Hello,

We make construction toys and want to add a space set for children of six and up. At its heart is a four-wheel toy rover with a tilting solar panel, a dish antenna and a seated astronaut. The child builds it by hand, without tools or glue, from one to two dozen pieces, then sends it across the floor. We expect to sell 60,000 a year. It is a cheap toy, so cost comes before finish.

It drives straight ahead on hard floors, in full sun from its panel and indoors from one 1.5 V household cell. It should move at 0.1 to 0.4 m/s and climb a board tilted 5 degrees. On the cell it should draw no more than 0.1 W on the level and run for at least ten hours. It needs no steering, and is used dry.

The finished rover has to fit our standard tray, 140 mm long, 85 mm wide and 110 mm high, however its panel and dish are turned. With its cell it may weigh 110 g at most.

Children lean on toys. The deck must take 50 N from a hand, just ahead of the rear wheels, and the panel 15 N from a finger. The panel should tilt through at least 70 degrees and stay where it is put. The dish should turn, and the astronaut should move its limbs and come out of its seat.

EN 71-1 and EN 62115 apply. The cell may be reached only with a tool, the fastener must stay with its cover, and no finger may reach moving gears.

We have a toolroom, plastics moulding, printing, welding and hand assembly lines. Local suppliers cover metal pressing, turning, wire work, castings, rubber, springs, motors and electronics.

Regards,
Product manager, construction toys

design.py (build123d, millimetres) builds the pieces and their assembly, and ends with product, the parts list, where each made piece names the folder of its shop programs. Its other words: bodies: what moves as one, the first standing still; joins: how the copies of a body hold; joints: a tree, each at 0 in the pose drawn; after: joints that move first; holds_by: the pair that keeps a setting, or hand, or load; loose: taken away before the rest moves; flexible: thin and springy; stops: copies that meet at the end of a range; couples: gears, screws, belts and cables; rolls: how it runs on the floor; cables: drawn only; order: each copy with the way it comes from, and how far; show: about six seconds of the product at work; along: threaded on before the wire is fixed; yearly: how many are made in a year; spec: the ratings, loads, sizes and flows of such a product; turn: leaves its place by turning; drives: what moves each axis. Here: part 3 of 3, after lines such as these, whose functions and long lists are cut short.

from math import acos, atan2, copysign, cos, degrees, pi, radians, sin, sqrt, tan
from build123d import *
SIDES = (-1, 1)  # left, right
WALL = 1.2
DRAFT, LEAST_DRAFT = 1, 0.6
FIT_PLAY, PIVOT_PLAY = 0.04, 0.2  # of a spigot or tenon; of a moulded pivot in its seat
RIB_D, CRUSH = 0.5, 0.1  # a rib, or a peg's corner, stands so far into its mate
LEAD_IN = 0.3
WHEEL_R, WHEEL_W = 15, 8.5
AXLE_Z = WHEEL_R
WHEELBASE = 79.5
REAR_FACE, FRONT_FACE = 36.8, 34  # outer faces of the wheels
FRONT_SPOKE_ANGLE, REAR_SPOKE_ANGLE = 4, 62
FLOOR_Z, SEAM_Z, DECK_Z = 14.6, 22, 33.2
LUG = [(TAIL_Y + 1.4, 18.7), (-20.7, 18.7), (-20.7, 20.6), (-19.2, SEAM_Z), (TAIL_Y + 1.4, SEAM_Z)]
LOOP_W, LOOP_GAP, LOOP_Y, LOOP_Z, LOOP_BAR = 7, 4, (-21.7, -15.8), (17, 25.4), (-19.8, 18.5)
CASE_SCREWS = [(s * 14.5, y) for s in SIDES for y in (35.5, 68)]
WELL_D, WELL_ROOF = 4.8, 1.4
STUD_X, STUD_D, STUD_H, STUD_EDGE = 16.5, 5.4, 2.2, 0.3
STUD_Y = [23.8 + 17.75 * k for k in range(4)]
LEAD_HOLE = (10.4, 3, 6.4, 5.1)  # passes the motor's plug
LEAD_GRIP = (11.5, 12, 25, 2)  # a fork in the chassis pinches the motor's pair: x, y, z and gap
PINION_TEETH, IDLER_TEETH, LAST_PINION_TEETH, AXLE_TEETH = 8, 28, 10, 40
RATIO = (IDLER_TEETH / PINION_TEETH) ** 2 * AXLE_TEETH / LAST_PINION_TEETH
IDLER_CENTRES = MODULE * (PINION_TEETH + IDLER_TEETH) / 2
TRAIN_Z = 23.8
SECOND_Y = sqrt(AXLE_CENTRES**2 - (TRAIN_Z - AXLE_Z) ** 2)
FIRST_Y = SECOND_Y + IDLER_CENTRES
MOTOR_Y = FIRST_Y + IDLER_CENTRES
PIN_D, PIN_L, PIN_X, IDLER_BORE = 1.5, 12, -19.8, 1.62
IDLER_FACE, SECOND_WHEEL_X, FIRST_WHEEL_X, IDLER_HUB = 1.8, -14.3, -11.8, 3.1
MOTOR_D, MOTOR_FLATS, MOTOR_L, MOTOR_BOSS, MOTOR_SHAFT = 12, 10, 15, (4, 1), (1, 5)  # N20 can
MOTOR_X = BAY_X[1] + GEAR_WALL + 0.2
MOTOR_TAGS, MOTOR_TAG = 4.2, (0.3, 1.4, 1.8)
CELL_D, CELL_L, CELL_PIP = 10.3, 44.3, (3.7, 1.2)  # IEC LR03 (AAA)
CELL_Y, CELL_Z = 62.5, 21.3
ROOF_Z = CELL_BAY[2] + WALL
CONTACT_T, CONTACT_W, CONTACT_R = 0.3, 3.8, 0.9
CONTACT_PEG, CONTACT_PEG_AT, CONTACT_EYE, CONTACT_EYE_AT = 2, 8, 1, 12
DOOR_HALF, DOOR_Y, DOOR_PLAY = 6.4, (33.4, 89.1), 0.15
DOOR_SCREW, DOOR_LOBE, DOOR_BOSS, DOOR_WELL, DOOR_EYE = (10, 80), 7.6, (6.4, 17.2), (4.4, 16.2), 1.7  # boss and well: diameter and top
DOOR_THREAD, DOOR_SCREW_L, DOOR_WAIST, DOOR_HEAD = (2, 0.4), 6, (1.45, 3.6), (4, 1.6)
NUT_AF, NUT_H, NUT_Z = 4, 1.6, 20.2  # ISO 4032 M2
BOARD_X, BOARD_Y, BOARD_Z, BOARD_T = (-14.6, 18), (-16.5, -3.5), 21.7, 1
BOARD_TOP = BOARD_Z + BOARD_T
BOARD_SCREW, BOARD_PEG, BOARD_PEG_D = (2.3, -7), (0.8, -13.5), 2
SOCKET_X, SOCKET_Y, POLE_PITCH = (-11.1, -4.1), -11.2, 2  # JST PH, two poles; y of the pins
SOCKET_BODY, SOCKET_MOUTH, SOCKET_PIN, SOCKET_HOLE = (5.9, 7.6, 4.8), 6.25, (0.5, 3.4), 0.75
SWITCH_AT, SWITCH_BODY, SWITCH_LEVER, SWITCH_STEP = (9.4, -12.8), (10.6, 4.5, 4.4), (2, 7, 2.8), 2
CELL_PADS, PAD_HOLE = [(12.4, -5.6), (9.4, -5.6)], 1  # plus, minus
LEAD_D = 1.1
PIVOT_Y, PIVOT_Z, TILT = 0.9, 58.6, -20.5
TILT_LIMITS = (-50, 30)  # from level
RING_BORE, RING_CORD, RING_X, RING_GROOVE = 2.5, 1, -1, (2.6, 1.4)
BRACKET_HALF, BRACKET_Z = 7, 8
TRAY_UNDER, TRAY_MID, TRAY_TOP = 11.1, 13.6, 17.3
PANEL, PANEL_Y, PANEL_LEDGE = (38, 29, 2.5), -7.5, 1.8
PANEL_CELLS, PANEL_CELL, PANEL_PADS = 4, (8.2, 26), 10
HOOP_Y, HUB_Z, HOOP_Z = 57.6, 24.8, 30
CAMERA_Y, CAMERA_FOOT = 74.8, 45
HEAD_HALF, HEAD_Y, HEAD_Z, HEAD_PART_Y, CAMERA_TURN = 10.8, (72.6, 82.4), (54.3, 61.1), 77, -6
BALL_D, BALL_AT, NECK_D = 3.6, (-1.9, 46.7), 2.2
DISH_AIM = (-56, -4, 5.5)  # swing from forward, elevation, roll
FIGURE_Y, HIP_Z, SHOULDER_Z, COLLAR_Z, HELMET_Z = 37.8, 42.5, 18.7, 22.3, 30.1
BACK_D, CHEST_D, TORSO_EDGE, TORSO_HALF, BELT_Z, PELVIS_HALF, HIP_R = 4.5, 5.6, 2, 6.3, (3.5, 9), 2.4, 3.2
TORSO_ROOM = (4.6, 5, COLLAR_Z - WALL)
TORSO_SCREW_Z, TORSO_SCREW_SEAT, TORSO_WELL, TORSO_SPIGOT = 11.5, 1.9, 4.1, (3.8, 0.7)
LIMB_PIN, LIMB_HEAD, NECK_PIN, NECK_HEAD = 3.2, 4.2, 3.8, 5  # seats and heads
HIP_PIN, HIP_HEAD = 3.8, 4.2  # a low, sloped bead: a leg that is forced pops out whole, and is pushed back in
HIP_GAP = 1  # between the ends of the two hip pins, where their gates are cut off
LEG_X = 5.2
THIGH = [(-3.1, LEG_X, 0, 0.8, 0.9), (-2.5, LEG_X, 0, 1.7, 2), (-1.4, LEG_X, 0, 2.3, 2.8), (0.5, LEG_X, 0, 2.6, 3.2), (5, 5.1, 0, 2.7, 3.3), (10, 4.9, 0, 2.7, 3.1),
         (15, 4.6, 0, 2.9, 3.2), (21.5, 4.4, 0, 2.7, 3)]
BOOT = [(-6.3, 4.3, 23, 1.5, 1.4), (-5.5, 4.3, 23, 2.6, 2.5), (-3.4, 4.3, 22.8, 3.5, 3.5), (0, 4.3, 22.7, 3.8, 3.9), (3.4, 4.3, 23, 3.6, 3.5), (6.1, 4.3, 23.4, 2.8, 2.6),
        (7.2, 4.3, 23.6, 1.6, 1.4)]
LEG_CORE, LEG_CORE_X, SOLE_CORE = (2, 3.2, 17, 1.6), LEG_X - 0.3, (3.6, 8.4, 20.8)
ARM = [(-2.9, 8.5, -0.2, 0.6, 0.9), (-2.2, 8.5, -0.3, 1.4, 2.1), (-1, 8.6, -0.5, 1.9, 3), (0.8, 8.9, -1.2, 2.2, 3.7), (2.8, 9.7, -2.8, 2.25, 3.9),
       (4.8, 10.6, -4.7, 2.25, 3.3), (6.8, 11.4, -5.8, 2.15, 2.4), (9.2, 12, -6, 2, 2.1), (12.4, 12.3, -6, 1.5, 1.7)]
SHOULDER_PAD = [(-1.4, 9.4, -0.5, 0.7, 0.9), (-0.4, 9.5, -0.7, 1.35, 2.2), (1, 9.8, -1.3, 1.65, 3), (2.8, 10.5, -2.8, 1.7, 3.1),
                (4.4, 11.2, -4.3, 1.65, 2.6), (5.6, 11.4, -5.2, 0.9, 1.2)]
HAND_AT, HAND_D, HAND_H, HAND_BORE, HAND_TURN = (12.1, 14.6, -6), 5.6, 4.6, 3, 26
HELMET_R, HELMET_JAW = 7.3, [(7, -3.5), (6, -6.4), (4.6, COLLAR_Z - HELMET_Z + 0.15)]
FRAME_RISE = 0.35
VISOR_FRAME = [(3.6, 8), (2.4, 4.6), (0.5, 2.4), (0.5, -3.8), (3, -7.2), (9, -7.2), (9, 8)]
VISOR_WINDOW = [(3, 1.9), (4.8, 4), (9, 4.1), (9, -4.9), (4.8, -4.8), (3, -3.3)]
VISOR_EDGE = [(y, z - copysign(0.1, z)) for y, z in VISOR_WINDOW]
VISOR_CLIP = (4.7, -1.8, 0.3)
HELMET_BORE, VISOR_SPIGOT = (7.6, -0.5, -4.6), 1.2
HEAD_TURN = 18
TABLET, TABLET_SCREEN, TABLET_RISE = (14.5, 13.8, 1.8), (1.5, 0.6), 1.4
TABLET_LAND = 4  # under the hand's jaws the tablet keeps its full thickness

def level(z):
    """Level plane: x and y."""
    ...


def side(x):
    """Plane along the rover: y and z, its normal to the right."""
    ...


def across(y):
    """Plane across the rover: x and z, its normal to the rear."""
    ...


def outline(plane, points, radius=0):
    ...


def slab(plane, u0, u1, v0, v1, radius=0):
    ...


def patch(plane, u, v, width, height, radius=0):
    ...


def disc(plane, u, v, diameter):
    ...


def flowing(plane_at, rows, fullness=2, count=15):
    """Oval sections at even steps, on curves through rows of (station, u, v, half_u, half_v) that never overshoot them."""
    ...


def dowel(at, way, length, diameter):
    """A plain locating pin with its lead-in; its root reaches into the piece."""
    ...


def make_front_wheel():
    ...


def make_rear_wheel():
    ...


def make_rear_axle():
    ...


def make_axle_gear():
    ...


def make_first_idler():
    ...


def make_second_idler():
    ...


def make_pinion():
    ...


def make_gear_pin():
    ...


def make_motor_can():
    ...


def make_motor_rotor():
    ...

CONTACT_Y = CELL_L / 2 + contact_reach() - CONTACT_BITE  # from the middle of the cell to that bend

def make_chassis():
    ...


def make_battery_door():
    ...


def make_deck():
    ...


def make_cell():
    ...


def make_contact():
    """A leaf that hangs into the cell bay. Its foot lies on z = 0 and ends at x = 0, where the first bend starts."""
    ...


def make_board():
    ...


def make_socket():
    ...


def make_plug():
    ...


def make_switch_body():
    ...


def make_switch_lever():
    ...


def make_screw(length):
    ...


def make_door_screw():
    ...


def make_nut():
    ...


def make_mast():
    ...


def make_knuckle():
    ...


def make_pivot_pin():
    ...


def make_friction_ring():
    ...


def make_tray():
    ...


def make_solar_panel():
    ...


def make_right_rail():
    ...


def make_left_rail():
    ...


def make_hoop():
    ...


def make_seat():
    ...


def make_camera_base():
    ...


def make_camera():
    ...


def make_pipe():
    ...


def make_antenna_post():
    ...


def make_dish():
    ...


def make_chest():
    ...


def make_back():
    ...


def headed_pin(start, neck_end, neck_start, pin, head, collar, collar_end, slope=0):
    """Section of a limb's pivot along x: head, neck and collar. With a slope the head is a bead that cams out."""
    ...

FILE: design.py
def make_right_leg():
    with BuildPart() as leg:
        loft(flowing(across, THIGH, 2.3, 19))
        loft(flowing(level, BOOT, 2.6))
        revolve(outline(Plane.XY, headed_pin(HIP_GAP / 2, PELVIS_HALF - 1.1, PELVIS_HALF + 0.1, HIP_PIN, HIP_HEAD, 5, LEG_X - 0.8, LEAD_IN)), Axis.X)
        width, start, end, top = LEG_CORE
        extrude(slab(level(top), LEG_CORE_X - width / 2, LEG_CORE_X + width / 2, start, end, 0.8), -6, taper=-DRAFT, mode=Mode.SUBTRACT)
        extrude(disc(level(top - 0.6), LEG_X + 0.3, 0, 1.6), -6, taper=-DRAFT, mode=Mode.SUBTRACT)
        extrude(patch(across(SOLE_CORE[2]), BOOT[3][1], 0.4, *SOLE_CORE[:2], 1.5), -8, taper=-DRAFT, mode=Mode.SUBTRACT)
    return leg.part


def make_left_leg():
    with BuildPart() as leg:
        add(mirror(make_right_leg(), Plane.YZ, mode=Mode.PRIVATE))
    return leg.part


def make_right_arm():
    x, y, z = HAND_AT
    with BuildPart() as arm:
        loft(flowing(across, ARM))
        loft(flowing(across, SHOULDER_PAD, count=9))
        revolve(outline(Plane.XY, headed_pin(TORSO_ROOM[0] - 0.8, TORSO_ROOM[0] + 0.2, TORSO_HALF + 0.1, LIMB_PIN, LIMB_HEAD, 3.8, ARM[2][1])), Axis.X)
        extrude(disc(level(z), x, y, HAND_D), HAND_H / 2, both=True, taper=2 * DRAFT)
        extrude(disc(level(z), x, y, HAND_BORE), HAND_H / 2, both=True, mode=Mode.SUBTRACT)
        grip = level(z).shift_origin((x, y, z)).rotated((0, 0, 180 + HAND_TURN))
        extrude(slab(grip, 0, HAND_D, CRUSH - TABLET[2] / 2, TABLET[2] / 2 - CRUSH), HAND_H / 2, both=True, mode=Mode.SUBTRACT)
    return arm.part


def make_left_arm():
    with BuildPart() as arm:
        add(mirror(make_right_arm(), Plane.YZ, mode=Mode.PRIVATE))
    return arm.part


def skull(rise, chin=0):
    """The helmet's round, grown by rise."""
    r, jaw = HELMET_R + rise, [(u + rise + chin * k, v) for k, (u, v) in enumerate(HELMET_JAW)]
    with BuildPart() as shape:
        with BuildSketch(Plane.XZ):
            with BuildLine():
                ThreePointArc((0, r), (r * sqrt(0.5), r * sqrt(0.5)), (r, 0))
                ThreePointArc((r, 0), jaw[0], jaw[1])
                Polyline(jaw[1], jaw[2], (0, jaw[2][1]), (0, r))
            make_face()
        revolve(axis=Axis.Z)
    return Rot(0, 0, -60) * shape.part


def helmet_bore():
    diameter, z, end = HELMET_BORE
    seat = disc(across(VISOR_SPIGOT - 0.2), 0, z, diameter)
    with BuildPart() as bore:
        extrude(seat, -HELMET_R)
        extrude(seat, VISOR_SPIGOT - 0.2 - end, taper=4)
    return bore.part


def clip_room(s, play=0):
    end, low, high = VISOR_CLIP
    with BuildPart() as room:
        extrude(slab(side(s * (HELMET_BORE[0] / 2 + 1 - play)), 0, end + play, low - play, high + play), s * HELMET_R)
    return room.part

def make_helmet():
    collar = COLLAR_Z - HELMET_Z
    with BuildPart() as helmet:
        add(skull(0))
        with BuildPart():  # raised frame round the visor
            add(skull(FRAME_RISE, 0.4))
            extrude(outline(side(0), VISOR_FRAME), HELMET_R + 1, both=True, taper=DRAFT, mode=Mode.INTERSECT)
        with BuildPart(mode=Mode.SUBTRACT):
            extrude(outline(side(0), VISOR_WINDOW), HELMET_R + 1, both=True)
            for s in SIDES:  # clips at the temples
                add(clip_room(s), mode=Mode.SUBTRACT)
        add(helmet_bore(), mode=Mode.SUBTRACT)
        r, under = (NECK_PIN - PIVOT_PLAY) / 2, collar - WALL - 0.1  # the neck's head lies under the torso's collar
        neck = [(0, collar + 0.5), (r, collar + 0.5), (r, under), (NECK_HEAD / 2, under), (NECK_HEAD / 2, under - 1), (0, under - 1)]
        revolve(outline(Plane.XZ, neck), Axis.Z)
    return helmet.part


def make_visor():
    bore_d, bore_z, _ = HELMET_BORE
    rear = VISOR_WINDOW[0][0]
    with BuildPart() as visor:
        add(skull(0.15))
        extrude(outline(side(0), VISOR_EDGE), HELMET_R + 1, both=True, mode=Mode.INTERSECT)
        for s in SIDES:
            add(clip_room(s, 0.1), mode=Mode.SUBTRACT)
        add(dowel((0, rear + 1.6, bore_z), (0, -1, 0), rear + 1.6 - VISOR_SPIGOT, bore_d - 0.1))
        extrude(disc(across(VISOR_SPIGOT), 0, bore_z, bore_d - 2.2), -4.2, taper=4, mode=Mode.SUBTRACT)
    return visor.part


def make_tablet():
    width, height, thickness = TABLET
    border, depth = TABLET_SCREEN
    with BuildPart() as tablet:
        extrude(slab(Plane.XZ, 0, width, -height / 2, height / 2, 1.2), thickness / 2, both=True)
        chamfer(tablet.edges().group_by(Axis.Y)[0], 0.25)
        extrude(slab(across(-thickness / 2), border + 0.3, width - border, border - height / 2, height / 2 - border, 0.4), -depth, mode=Mode.SUBTRACT)
        extrude(slab(across(-thickness / 2), border, TABLET_LAND, -HAND_H / 2 - TABLET_RISE, HAND_H / 2 - TABLET_RISE), -depth - 0.1)
        extrude(slab(across(thickness / 2), 0.4, 3, HAND_H / 2 - TABLET_RISE, HAND_H / 2 - TABLET_RISE + 1.2), -1.3)  # lug that rests on the hand
    return tablet.part


# ---- Where the pieces stand
def on_axis(y, z, turn=0):
    """Lays a piece's z along the rover's x."""
    return Pos(0, y, z) * Rot(0, 90, 0) * Rot(0, 0, turn)


def meshed(turn, count, other_count, dy, dz):
    """The turn of a gear that lies dy and dz from one whose turn is known."""
    line = degrees(atan2(dy, -dz))
    return line + 180 + 180 / other_count - (turn - line) * count / other_count


def wheel_at(s, face, y, turn):
    return on_axis(y, AXLE_Z, turn) * Rot(0, 90 - 90 * s, 0) * Pos(0, 0, face - WHEEL_W)


SECOND_TURN = meshed(REAR_SPOKE_ANGLE, AXLE_TEETH, LAST_PINION_TEETH, SECOND_Y, TRAIN_Z - AXLE_Z)
FIRST_TURN = meshed(SECOND_TURN, IDLER_TEETH, PINION_TEETH, IDLER_CENTRES, 0)
PINION_TURN = meshed(FIRST_TURN, IDLER_TEETH, PINION_TEETH, IDLER_CENTRES, 0)
MOTOR_PLACE = Pos(MOTOR_X, MOTOR_Y, TRAIN_Z)
TILTED = Pos(0, PIVOT_Y, PIVOT_Z) * Rot(TILT, 0, 0)
STUD_TOP = DECK_Z + STUD_H
BALL = (STUD_X, STUD_Y[0] + BALL_AT[0], STUD_TOP + BALL_AT[1])
DISH_PLACE = Pos(BALL) * Rot(0, 0, DISH_AIM[0]) * Rot(DISH_AIM[1] - 90, 0, 0) * Rot(0, 0, DISH_AIM[2])
HIPS = Pos(0, FIGURE_Y, HIP_Z)
SHOULDERS = HIPS * Pos(0, 0, SHOULDER_Z)
HEAD_PLACE = HIPS * Pos(0, 0, HELMET_Z) * Rot(0, 0, HEAD_TURN)
TABLET_PLACE = SHOULDERS * Pos(-HAND_AT[0], HAND_AT[1], HAND_AT[2]) * Rot(0, 0, -HAND_TURN) * Pos(-1.1, 0, TABLET_RISE)
PLUG_Y, PLUG_Z = SOCKET_Y - SOCKET_MOUTH, BOARD_TOP + SOCKET_BODY[2] / 2

if __name__ == "__main__":
    front_wheel, rear_wheel, pin, pipe, contact = make_front_wheel(), make_rear_wheel(), make_gear_pin(), make_pipe(), make_contact()
    socket, plug, screw = make_socket(), make_plug(), make_screw(6)
    assembly = Compound(children=[
        make_chassis(),  # Chassis-1
        make_deck(),  # Deck-1
        make_battery_door(),  # Battery door-1
        *[Pos(x, y, SEAM_Z - WELL_ROOF) * Rot(180, 0, 0) * screw for x, y in CASE_SCREWS],  # Screw
        HIPS * Pos(0, -TORSO_SCREW_SEAT, TORSO_SCREW_Z) * Rot(90, 0, 0) * screw,  # Screw-5
        Pos(*DOOR_SCREW, DOOR_WELL[1]) * Rot(180, 0, 0) * make_door_screw(),  # Door screw-1
        Pos(*DOOR_SCREW, NUT_Z) * make_nut(),  # Door nut-1
        Pos(*BOARD_SCREW, BOARD_TOP) * make_screw(5),  # Board screw-1
        *[wheel_at(s, FRONT_FACE, WHEELBASE, FRONT_SPOKE_ANGLE) * front_wheel for s in SIDES],  # Front wheel
        *[wheel_at(s, REAR_FACE, 0, REAR_SPOKE_ANGLE) * rear_wheel for s in SIDES],  # Rear wheel
        on_axis(0, AXLE_Z, REAR_SPOKE_ANGLE) * make_rear_axle(),  # Rear axle-1
        on_axis(0, AXLE_Z, REAR_SPOKE_ANGLE) * make_axle_gear(),  # Axle gear-1
        on_axis(SECOND_Y, TRAIN_Z, SECOND_TURN) * make_second_idler(),  # Second idler-1
        on_axis(FIRST_Y, TRAIN_Z, FIRST_TURN) * make_first_idler(),  # First idler-1
        on_axis(MOTOR_Y, TRAIN_Z, PINION_TURN) * make_pinion(),  # Pinion-1
        *[Pos(PIN_X, 0, 0) * on_axis(y, TRAIN_Z) * pin for y in (FIRST_Y, SECOND_Y)],  # Gear pin
        MOTOR_PLACE * make_motor_can(),  # Motor can-1
        MOTOR_PLACE * make_motor_rotor(),  # Motor rotor-1
        Pos(0, CELL_Y - CELL_L / 2, CELL_Z) * Rot(-90, 0, 0) * make_cell(),  # Cell-1
        *[Pos(0, CELL_Y + s * CONTACT_Y, ROOF_Z) * Rot(0, 0, 90 * s) * contact for s in SIDES],  # Contact
        Pos(0, 0, BOARD_Z) * make_board(),  # Board-1
        *[Pos(x, SOCKET_Y, BOARD_TOP) * socket for x in SOCKET_X],  # Socket
        *[Pos(x, PLUG_Y, PLUG_Z) * plug for x in SOCKET_X],  # Plug
        Pos(*SWITCH_AT, BOARD_TOP) * make_switch_body(),  # Switch body-1
        Pos(SWITCH_AT[0] + SWITCH_STEP, SWITCH_AT[1], BOARD_TOP) * make_switch_lever(),  # Switch lever-1
        make_mast(),  # Mast-1
        Pos(0, PIVOT_Y, PIVOT_Z) * make_pivot_pin(),  # Pivot pin-1
        Pos(RING_X, 0, 0) * on_axis(PIVOT_Y, PIVOT_Z) * make_friction_ring(),  # Friction ring-1
        TILTED * make_knuckle(),  # Knuckle-1
        TILTED * make_tray(),  # Tray-1
        TILTED * Pos(0, PANEL_Y, TRAY_TOP - PANEL[2]) * make_solar_panel(),  # Solar panel-1
        make_left_rail(),  # Left rail-1
        make_right_rail(),  # Right rail-1
        Pos(0, HOOP_Y, 0) * make_hoop(),  # Hoop-1
        make_seat(),  # Seat-1
        make_camera_base(),  # Camera base-1
        Pos(0, CAMERA_Y, 0) * Rot(0, 0, CAMERA_TURN) * Pos(0, -CAMERA_Y, 0) * make_camera(),  # Camera-1
        *[Pos(s * STUD_X, STUD_Y[-1], STUD_TOP) * Rot(0, 0, 90 + 90 * s) * pipe for s in SIDES],  # Pipe
        Pos(STUD_X, STUD_Y[0], STUD_TOP) * make_antenna_post(),  # Antenna post-1
        DISH_PLACE * make_dish(),  # Dish-1
        HIPS * make_chest(),  # Chest-1
        HIPS * make_back(),  # Back-1
        HIPS * make_left_leg(),  # Left leg-1
        HIPS * make_right_leg(),  # Right leg-1
        SHOULDERS * make_left_arm(),  # Left arm-1
        SHOULDERS * make_right_arm(),  # Right arm-1
        HEAD_PLACE * make_helmet(),  # Helmet-1
        HEAD_PLACE * make_visor(),  # Visor-1
        TABLET_PLACE * make_tablet(),  # Tablet-1
    ])


def spot(place, *point):
    return [round(v, 2) for v in (place * Pos(*point)).position]


def aim(place, *way):
    return [round(v, 3) for v in (place * Pos(*way)).position - place.position]


def lead(colour, *stretches):
    """One insulated wire; a stretch is a body and its points. The wire keeps a smooth course through them."""
    marks = [(body, Vector(point)) for body, *points in stretches for point in points]
    ways = [(marks[min(k + 1, len(marks) - 1)][1] - marks[max(k - 1, 0)][1]).normalized() for k in range(len(marks))]
    return {"d": LEAD_D, "finish": f"{colour} plastic", "through": [[body, list(point), list(way)] for (body, point), way in zip(marks, ways)]}


def panel_lead(s, colour):
    x, plug_x, seat = s * LEAD_D / 2, SOCKET_X[0] + s * POLE_PITCH / 2, TRAY_TOP - PANEL[2]
    tray = [spot(TILTED, *p) for p in ((s * PANEL_PADS / 2, -14, seat - 0.5), (x * 3, -11.5, seat - 1.7), (x - 1.5, -10.7, TRAY_UNDER), (x - 1.7, -10.9, BRACKET_Z - 0.5))]
    down = [(x - 1.6, -11.5, 66), (x - 1.9, -16.6, 60.7), (x - 2.2, -16.6, 54), (x - 1.7, -17, 46.5), (x, -18.7, 39), (x + 1.6, -22.3, 32), (x + 0.8, -25.2 - x, 26.8 - x),
            (-6, -25.8 + x, 25.6 + x), (plug_x + 0.5, -22.6, PLUG_Z), (plug_x, PLUG_Y - 1.2, PLUG_Z)]
    return lead(colour, ("panel", *tray), ("frame", *down))


def motor_lead(s, colour):
    x, plug_x, tag = s * LEAD_D / 2, SOCKET_X[1] + s * POLE_PITCH / 2, (MOTOR_X + MOTOR_L + MOTOR_TAG[2], MOTOR_Y - s * MOTOR_TAGS, TRAIN_Z)
    (hole_x, hole_y), (grip_x, grip_y, grip_z) = LEAD_HOLE[:2], LEAD_GRIP[:3]
    inside = [tag, (grip_x - x, tag[1] - 4, TRAIN_Z + 0.5), (grip_x - x, grip_y, grip_z), (grip_x - x, hole_y + 0.5, 28), (hole_x + 0.6 - x, hole_y - 1.2, DECK_Z)]
    round_mast = [(9 - x, -0.5, 41), (7.6, -3.5 + x, 49), (7.6, -9 + x, 55 + x), (4.5, -13.4 + x, 55 + x), (0.4 + x, -13.6, 51.5)]
    through_clip = [(x - 1.6, -13.55, 47), (x - 1.2, -13.8, 42.5), (x - 1.6, -16, 36.5)]
    to_plug = [(x - 4.4, -21, 33), (plug_x - 1, -23.6, 28.6), (plug_x - 0.2, -22, PLUG_Z + 0.4), (plug_x, PLUG_Y - 1.2, PLUG_Z)]
    return lead(colour, ("frame", *inside, *round_mast, *through_clip, *to_plug))


def cell_lead(s, colour):
    (pad_x, pad_y), eye, run_x = CELL_PADS[s < 0], CELL_Y + s * (CONTACT_Y - CONTACT_EYE_AT), 16.6 + s * 0.7
    from_board = [(pad_x, pad_y, BOARD_TOP), (pad_x + 0.6, pad_y + 1.4, 25.6), (run_x - 1, 3, 27), (run_x, 20, 28)]
    past_bosses = [(11, 30.5, 30), (11, 40, 30.3), (8.6, eye - 3, 30.3), (3, eye, 29.8)] if s < 0 else [(18.6, 36, 29), (13, 46, 28), (9.6, 58, 29.3), (4, 66, 29.8), (0.6, eye - 2.6, 29.8)]
    return lead(colour, ("frame", *from_board, *past_bosses, (0, eye, ROOF_Z + CONTACT_T)))


def moulded(name, material, finish):
    return name, {"folder": name.lower().replace(" ", "_"), "material": material, "finish": finish}


def put(copies, way=None, travel=None, **more):
    return {"put": copies.split(", "), **({"from": way, "travel": travel} if way else {}), **more}


def hinge(name, on, moves, at, axis=(1, 0, 0), **more):
    return {"name": name, "type": "hinge", "on": on, "moves": moves, "at": list(at), "axis": list(axis), **more}


WHITE, GREY, BLACK = "#f1f0ec plastic", "#6c7076 plastic", "#23272e plastic"
UP, DOWN, LEFT, RIGHT, AHEAD, BEHIND = [0, 0, 1], [0, 0, -1], [-1, 0, 0], [1, 0, 0], [0, 1, 0], [0, -1, 0]
MOTOR = "small brushed DC motor N20 for solar toys, 1.5 V, 7000 rpm, 25 mA idle, 0.25 A stalled, knurled shaft 1"  # drawn smooth
SWITCH = "slide switch SP3T, 3 positions, 10.6 x 4.4, 2 mm travel, lever 7, right angle, 0.3 A"  # its slider bridges two neighbouring pins
MOTOR_RPM, MOTOR_TORQUE, MOTOR_STALL, GEAR_EFFICIENCY = 5400, 0.0001, 0.00027, 0.73  # idle speed, and N m running and stalled, on the cell
LIFT = 80
OUT_OF_SEAT = {"hoop": LIFT, "astronaut": LIFT}

product = {
    "name": "Solar rover building kit",
    "yearly": 60000,
    "pieces": {
        **dict(moulded(name, "ABS", WHITE) for name in ("Chassis", "Deck", "Battery door", "Mast", "Pivot pin", "Knuckle", "Tray", "Camera",
                                                       "Chest", "Back", "Left arm", "Right arm", "Helmet", "Tablet")),
        **dict(moulded(name, "ABS", GREY) for name in ("Seat", "Camera base")),
        # A hand can load the slender bars past their yield: they are of PP, which bends where ABS would crack.
        **dict(moulded(name, "PP", GREY) for name in ("Left rail", "Right rail", "Hoop", "Pipe", "Antenna post", "Dish")),
        **dict(moulded(name, "PP", BLACK) for name in ("Front wheel", "Rear wheel")),
        **dict(moulded(name, "acetal (POM)", "white plastic") for name in ("Axle gear", "Second idler", "First idler", "Pinion")),
        **dict(moulded(name, "acetal (POM)", WHITE) for name in ("Left leg", "Right leg")),  # for their hip pins
        **dict([moulded("Visor", "ABS", "#4fb0bd plastic")]),
        "Rear axle": {"folder": "rear_axle", "material": "cold-heading steel C10C", "finish": "nickel"},
        "Contact": {"folder": "contact", "material": "phosphor bronze", "finish": "nickel", "flexible": True},
        "Board": {"folder": "board", "material": "FR4", "finish": "#9a7432 plastic"},
        "Screw": {"bought": "TAPPING 2x6"},
        "Board screw": {"bought": "TAPPING 2x5"},
        "Door screw": {"bought": "captive pan head screw M2 x 6, waisted shank, cross recess", "material": "steel", "finish": "zinc steel", "grams": 0.21,
                       "threads": [{"male": True, "d": DOOR_THREAD[0], "pitch": DOOR_THREAD[1], "from": [0, 0, -DOOR_WAIST[1]], "to": [0, 0, -DOOR_SCREW_L]}]},
        "Door nut": {"bought": "ISO4032 M2"},
        "Friction ring": {"bought": "ORING 2.5x1", "material": "rubber EPDM"},
        "Gear pin": {"bought": "ISO2338 1.5x12"},
        "Cell": {"bought": "CELL AAA", "grams": 11.5},
        "Motor can": {"bought": MOTOR, "material": "steel", "finish": "zinc steel", "grams": 3.8},
        "Motor rotor": {"bought": MOTOR, "material": "steel", "finish": "steel", "grams": 1.3},
        "Switch body": {"bought": SWITCH, "material": "zinc steel", "finish": "black plastic", "grams": 0.46},
        "Switch lever": {"bought": SWITCH, "material": "pom", "finish": "black plastic", "grams": 0.04},
        "Socket": {"bought": "board connector JST S2B-PH-K, 2 poles, 2 mm pitch, right angle, 2 A", "material": "PA6", "finish": "white plastic", "grams": 0.16},
        "Plug": {"bought": "plug JST PHR-2 with crimp contacts, 2 poles, 2 mm pitch, 2 A", "material": "PA6", "finish": "white plastic", "grams": 0.12},
        "Solar panel": {"bought": "small solar panel 2 V 0.15 W, 38 x 29 x 2.5, epoxy", "material": "fibreglass and epoxy", "finish": "dark blue", "grams": 4.4},
    },
    "bodies": {
        "frame": ["Chassis-1"],
        "rear axle": ["Rear axle-1", "Axle gear-1", "Rear wheel-1", "Rear wheel-2"],
        "left front wheel": ["Front wheel-1"], "right front wheel": ["Front wheel-2"],
        "second idler": ["Second idler-1"], "first idler": ["First idler-1"], "rotor": ["Motor rotor-1", "Pinion-1"],
        "switch": ["Switch lever-1"],
        "panel": ["Knuckle-1", "Tray-1", "Solar panel-1"],
        "dish": ["Dish-1"],
        "hoop": ["Hoop-1"],
        "torso": ["Chest-1", "Back-1", "Screw-5"], "head": ["Helmet-1", "Visor-1"], "tablet": ["Tablet-1"],
        "left arm": ["Left arm-1"], "right arm": ["Right arm-1"], "left leg": ["Left leg-1"], "right leg": ["Right leg-1"],
    },
    "joins": [
        *[[a, b, "press"] for a, b in (
            ("Axle gear-1", "Rear axle-1"), ("Rear wheel-1", "Rear axle-1"), ("Rear wheel-2", "Rear axle-1"), ("Pinion-1", "Motor rotor-1"),
            ("Knuckle-1", "Tray-1"), ("Camera-1", "Camera base-1"))],
        *[[copy, "Deck-1", "press"] for copy in ("Left rail-1", "Right rail-1", "Seat-1", "Camera base-1", "Pipe-1", "Pipe-2", "Antenna post-1")],
        ["Plug-1", "Socket-1", "press"], ["Plug-2", "Socket-2", "press"],  # keyed, and held by their own detents
        *[[copy, "Board-1", "solder"] for copy in ("Socket-1", "Socket-2", "Switch body-1")],
        ["Mast-1", "Deck-1", "snap"], ["Pivot pin-1", "Mast-1", "press"],
        ["Front wheel-1", "Chassis-1", "snap"], ["Front wheel-2", "Chassis-1", "snap"], ["Dish-1", "Antenna post-1", "snap"],  # these stay free to turn
        ["Solar panel-1", "Tray-1", "glue"],  # a dab of the same glue relieves the leads at their pads
        ["Visor-1", "Helmet-1", "glue"],  # solvent cement
    ],
    "joints": [
        hinge("rear axle", "frame", "rear axle", (0, 0, AXLE_Z)),
        hinge("left front wheel", "frame", "left front wheel", (WHEEL_W - FRONT_FACE, WHEELBASE, AXLE_Z)),
        hinge("right front wheel", "frame", "right front wheel", (FRONT_FACE - WHEEL_W, WHEELBASE, AXLE_Z)),
        hinge("second idler", "frame", "second idler", (SECOND_WHEEL_X, SECOND_Y, TRAIN_Z)),
        hinge("first idler", "frame", "first idler", (FIRST_WHEEL_X, FIRST_Y, TRAIN_Z)),
        hinge("rotor", "frame", "rotor", (MOTOR_X, MOTOR_Y, TRAIN_Z)),
        {"name": "switch", "type": "slide", "on": "frame", "moves": "switch", "at": [SWITCH_AT[0] + SWITCH_STEP, SWITCH_AT[1] - 2, BOARD_TOP + SWITCH_BODY[2] / 2],
         "axis": RIGHT, "range": [-2 * SWITCH_STEP, 0], "holds_by": ["Switch lever-1", "Switch body-1"]},
        hinge("panel tilt", "frame", "panel", (0, PIVOT_Y, PIVOT_Z), range=[limit - TILT for limit in TILT_LIMITS], holds_by=["Knuckle-1", "Friction ring-1"]),
        # the dish rises about its jaws (turn), swings round the post (lean) and rolls a little (tilt)
        {"name": "antenna", "type": "ball", "on": "frame", "moves": "dish", "at": list(BALL), "axis": aim(DISH_PLACE, 1, 0, 0),
         "range": {"tilt": [0, 8], "lean": [-60, 25], "turn": [-5, 100]}, "holds_by": ["Dish-1", "Antenna post-1"]},
        # Hoop, astronaut and tablet are taken off by hand to pose the figure; these are no guided slides. The tablet is pinched in the hand,
        # the seat's pegs stick in both thighs alike, and so do the hoop's pegs in both rails
        {"name": "hoop", "type": "slide", "on": "frame", "moves": "hoop", "at": [0, HOOP_Y, HOOP_Z], "axis": UP, "range": [0, LIFT], "loose": True,
         "holds_by": ["Hoop-1", "Left rail-1"]},
        {"name": "astronaut", "type": "slide", "on": "frame", "moves": "torso", "at": [0, FIGURE_Y, HIP_Z], "axis": UP, "range": [0, LIFT],
         "loose": True, "after": {"hoop": LIFT}, "holds_by": ["Left leg-1", "Seat-1"]},
        {"name": "tablet", "type": "slide", "on": "left arm", "moves": "tablet", "at": spot(TABLET_PLACE, 0, 0, 0), "axis": UP, "range": [0, 50], "loose": True,
         "holds_by": ["Tablet-1", "Left arm-1"]},
        hinge("neck", "torso", "head", (0, FIGURE_Y, HIP_Z + COLLAR_Z), UP, holds_by=["Helmet-1", "Chest-1"]),
        *[hinge(f"{hand} shoulder", "torso", f"{hand} arm", (s * TORSO_HALF, FIGURE_Y, HIP_Z + SHOULDER_Z), after=OUT_OF_SEAT,
                holds_by=[f"{hand.title()} arm-1", "Chest-1"]) for s, hand in zip(SIDES, ("left", "right"))],
        *[hinge(f"{hand} hip", "torso", f"{hand} leg", (s * PELVIS_HALF, FIGURE_Y, HIP_Z), range=[-183, 3], after=OUT_OF_SEAT,
                holds_by=[f"{hand.title()} leg-1", "Chest-1"]) for s, hand in zip(SIDES, ("left", "right"))],
    ],
    "stops": [{"joint": "panel tilt", "at": limit - TILT, "between": ["Knuckle-1", "Mast-1"]} for limit in TILT_LIMITS],
    "couples": [
        {"follows": "second idler", "drive": "rear axle", "ratio": -AXLE_TEETH / LAST_PINION_TEETH, "between": ["Second idler-1", "Axle gear-1"]},
        {"follows": "first idler", "drive": "second idler", "ratio": -IDLER_TEETH / PINION_TEETH, "between": ["First idler-1", "Second idler-1"]},
        {"follows": "rotor", "drive": "first idler", "ratio": -IDLER_TEETH / PINION_TEETH, "between": ["Pinion-1", "First idler-1"]},
    ],
    "drives": [{"joint": "rear axle", "by": ["Motor can-1", "Motor rotor-1"], "rated": round(MOTOR_TORQUE * RATIO * GEAR_EFFICIENCY, 4),
                "peak": round(MOTOR_STALL * RATIO * GEAR_EFFICIENCY, 4), "speed": round(6 * MOTOR_RPM / RATIO), "brake": False}],
    "rolls": {"along": AHEAD, "driven_by": "rear axle",
              "wheels": [["rear axle", "Rear wheel-1"], ["left front wheel", "Front wheel-1"], ["right front wheel", "Front wheel-2"]]},
    # Rails: the panel gives 2 V at 75 mA through the left plug. The AAA cell gives 1.5 V through the red and black inner leads, a resettable
    # fuse of 0.35 A and a Schottky diode: 1.2 V at the motor, 41 mA running and 0.18 A stalled.
    # The switch joins the motor to the panel (left), to nothing (middle: the stop) or to the cell (right). The motor's pair leaves by the right plug.
    "cables": [panel_lead(-1, "#d9d6e0"), panel_lead(1, "black"), motor_lead(-1, "#d9d6e0"), motor_lead(1, "black"), cell_lead(1, "red"), cell_lead(-1, "black")],
    "order": [
        put("Chassis-1"),
        put("Contact-1, Contact-2", UP, 20), put("Door nut-1", UP, 15),
        {"group": "board", "steps": [put("Board-1"), put("Socket-1, Socket-2", UP, 8),
                                     put("Switch body-1, Switch lever-1", UP, 8)]},
        put("@board", UP, 20), put("Board screw-1", UP, 15),
        {"group": "axle", "steps": [put("Rear axle-1"), put("Axle gear-1", LEFT, 20)]}, put("@axle", UP, 35),
        {"group": "second", "steps": [put("Second idler-1"), put("Gear pin-2", LEFT, 14)]}, put("@second", UP, 20),
        {"group": "first", "steps": [put("First idler-1"), put("Gear pin-1", LEFT, 14)]}, put("@first", UP, 20),
        {"group": "motor", "steps": [put("Motor can-1, Motor rotor-1"), put("Pinion-1", LEFT, 6)]}, put("@motor", UP, 20),
        put("Deck-1", path=[[0, -1.5, 0], [0, 0, 25]], turn={"at": [0, LOOP_BAR[0], LUG[1][1]], "axis": RIGHT, "angle": 22}),  # hooked under the lugs, then swung down
        put("Screw-1, Screw-2, Screw-3, Screw-4", DOWN, 15),
        put("Left rail-1", LEFT, 10), put("Right rail-1", RIGHT, 10),
        put("Rear wheel-1", LEFT, 12), put("Rear wheel-2", RIGHT, 12), put("Front wheel-1", LEFT, 12), put("Front wheel-2", RIGHT, 12),
        put("Seat-1", UP, 20), put("Camera base-1", UP, 10), put("Pipe-1, Pipe-2", UP, 15), put("Camera-1", UP, 10),
        put("Mast-1", UP, 15),
        {"group": "panel", "steps": [put("Tray-1"), put("Solar panel-1", aim(TILTED, 0, 0, 1), 6), put("Knuckle-1", aim(TILTED, 0, 0, -1), 6)]}, put("@panel", UP, 20),
        {"group": "pivot", "steps": [put("Pivot pin-1"), put("Friction ring-1", LEFT, 8)]}, put("@pivot", RIGHT, 18),
        put("Plug-1, Plug-2", BEHIND, 10),
        {"group": "astronaut", "steps": [
            put("Chest-1"), {"group": "head", "steps": [put("Helmet-1"), put("Visor-1", aim(HEAD_PLACE, 0, 1, 0), 10)]}, put("@head", BEHIND, 15),
            *[put(f"{hand} {limb}-1", path=[[0, -2.4, 0], [s * 15, 0, 0]]) for limb in ("arm", "leg") for s, hand in zip(SIDES, ("Left", "Right"))],
            put("Back-1", BEHIND, 10), put("Screw-5", BEHIND, 10), put("Tablet-1", UP, 30)]},
        put("@astronaut", UP, LIFT), put("Hoop-1", UP, LIFT),
        put("Antenna post-1", UP, 15), put("Dish-1", aim(DISH_PLACE, 0, 0, 1), 10),
        put("Cell-1", DOWN, 15),
        put("Battery door-1", path=[[0, 2.6, -0.5], [0, 0, -10]], turn={"at": [0, DOOR_Y[0] + DOOR_PLAY, FLOOR_Z], "axis": RIGHT, "angle": -12}),
        put("Door screw-1", DOWN, 10),
    ],
    "show": [
        {"move": {"panel tilt": 40, "neck": -40}, "seconds": 1.2},
        {"move": {"antenna.turn": 45, "right shoulder": 100}, "seconds": 1},
        {"move": {"switch": -2 * SWITCH_STEP, "right shoulder": 0, "neck": -HEAD_TURN, "panel tilt": -TILT}, "seconds": 0.8},
        {"move": {"rear axle": -1440}, "seconds": 3, "steady": True},
    ],
    "spec": {"size": [74, 116, 100], "grams": 90, "volts": 1.5, "watts": 0.1,
             "loads": [{"on": "Deck-1", "newtons": 50, "way": DOWN, "at": [0, 20, DECK_Z]}, {"joint": "panel tilt", "newtons": 15}]},  # a child's hand and finger
}
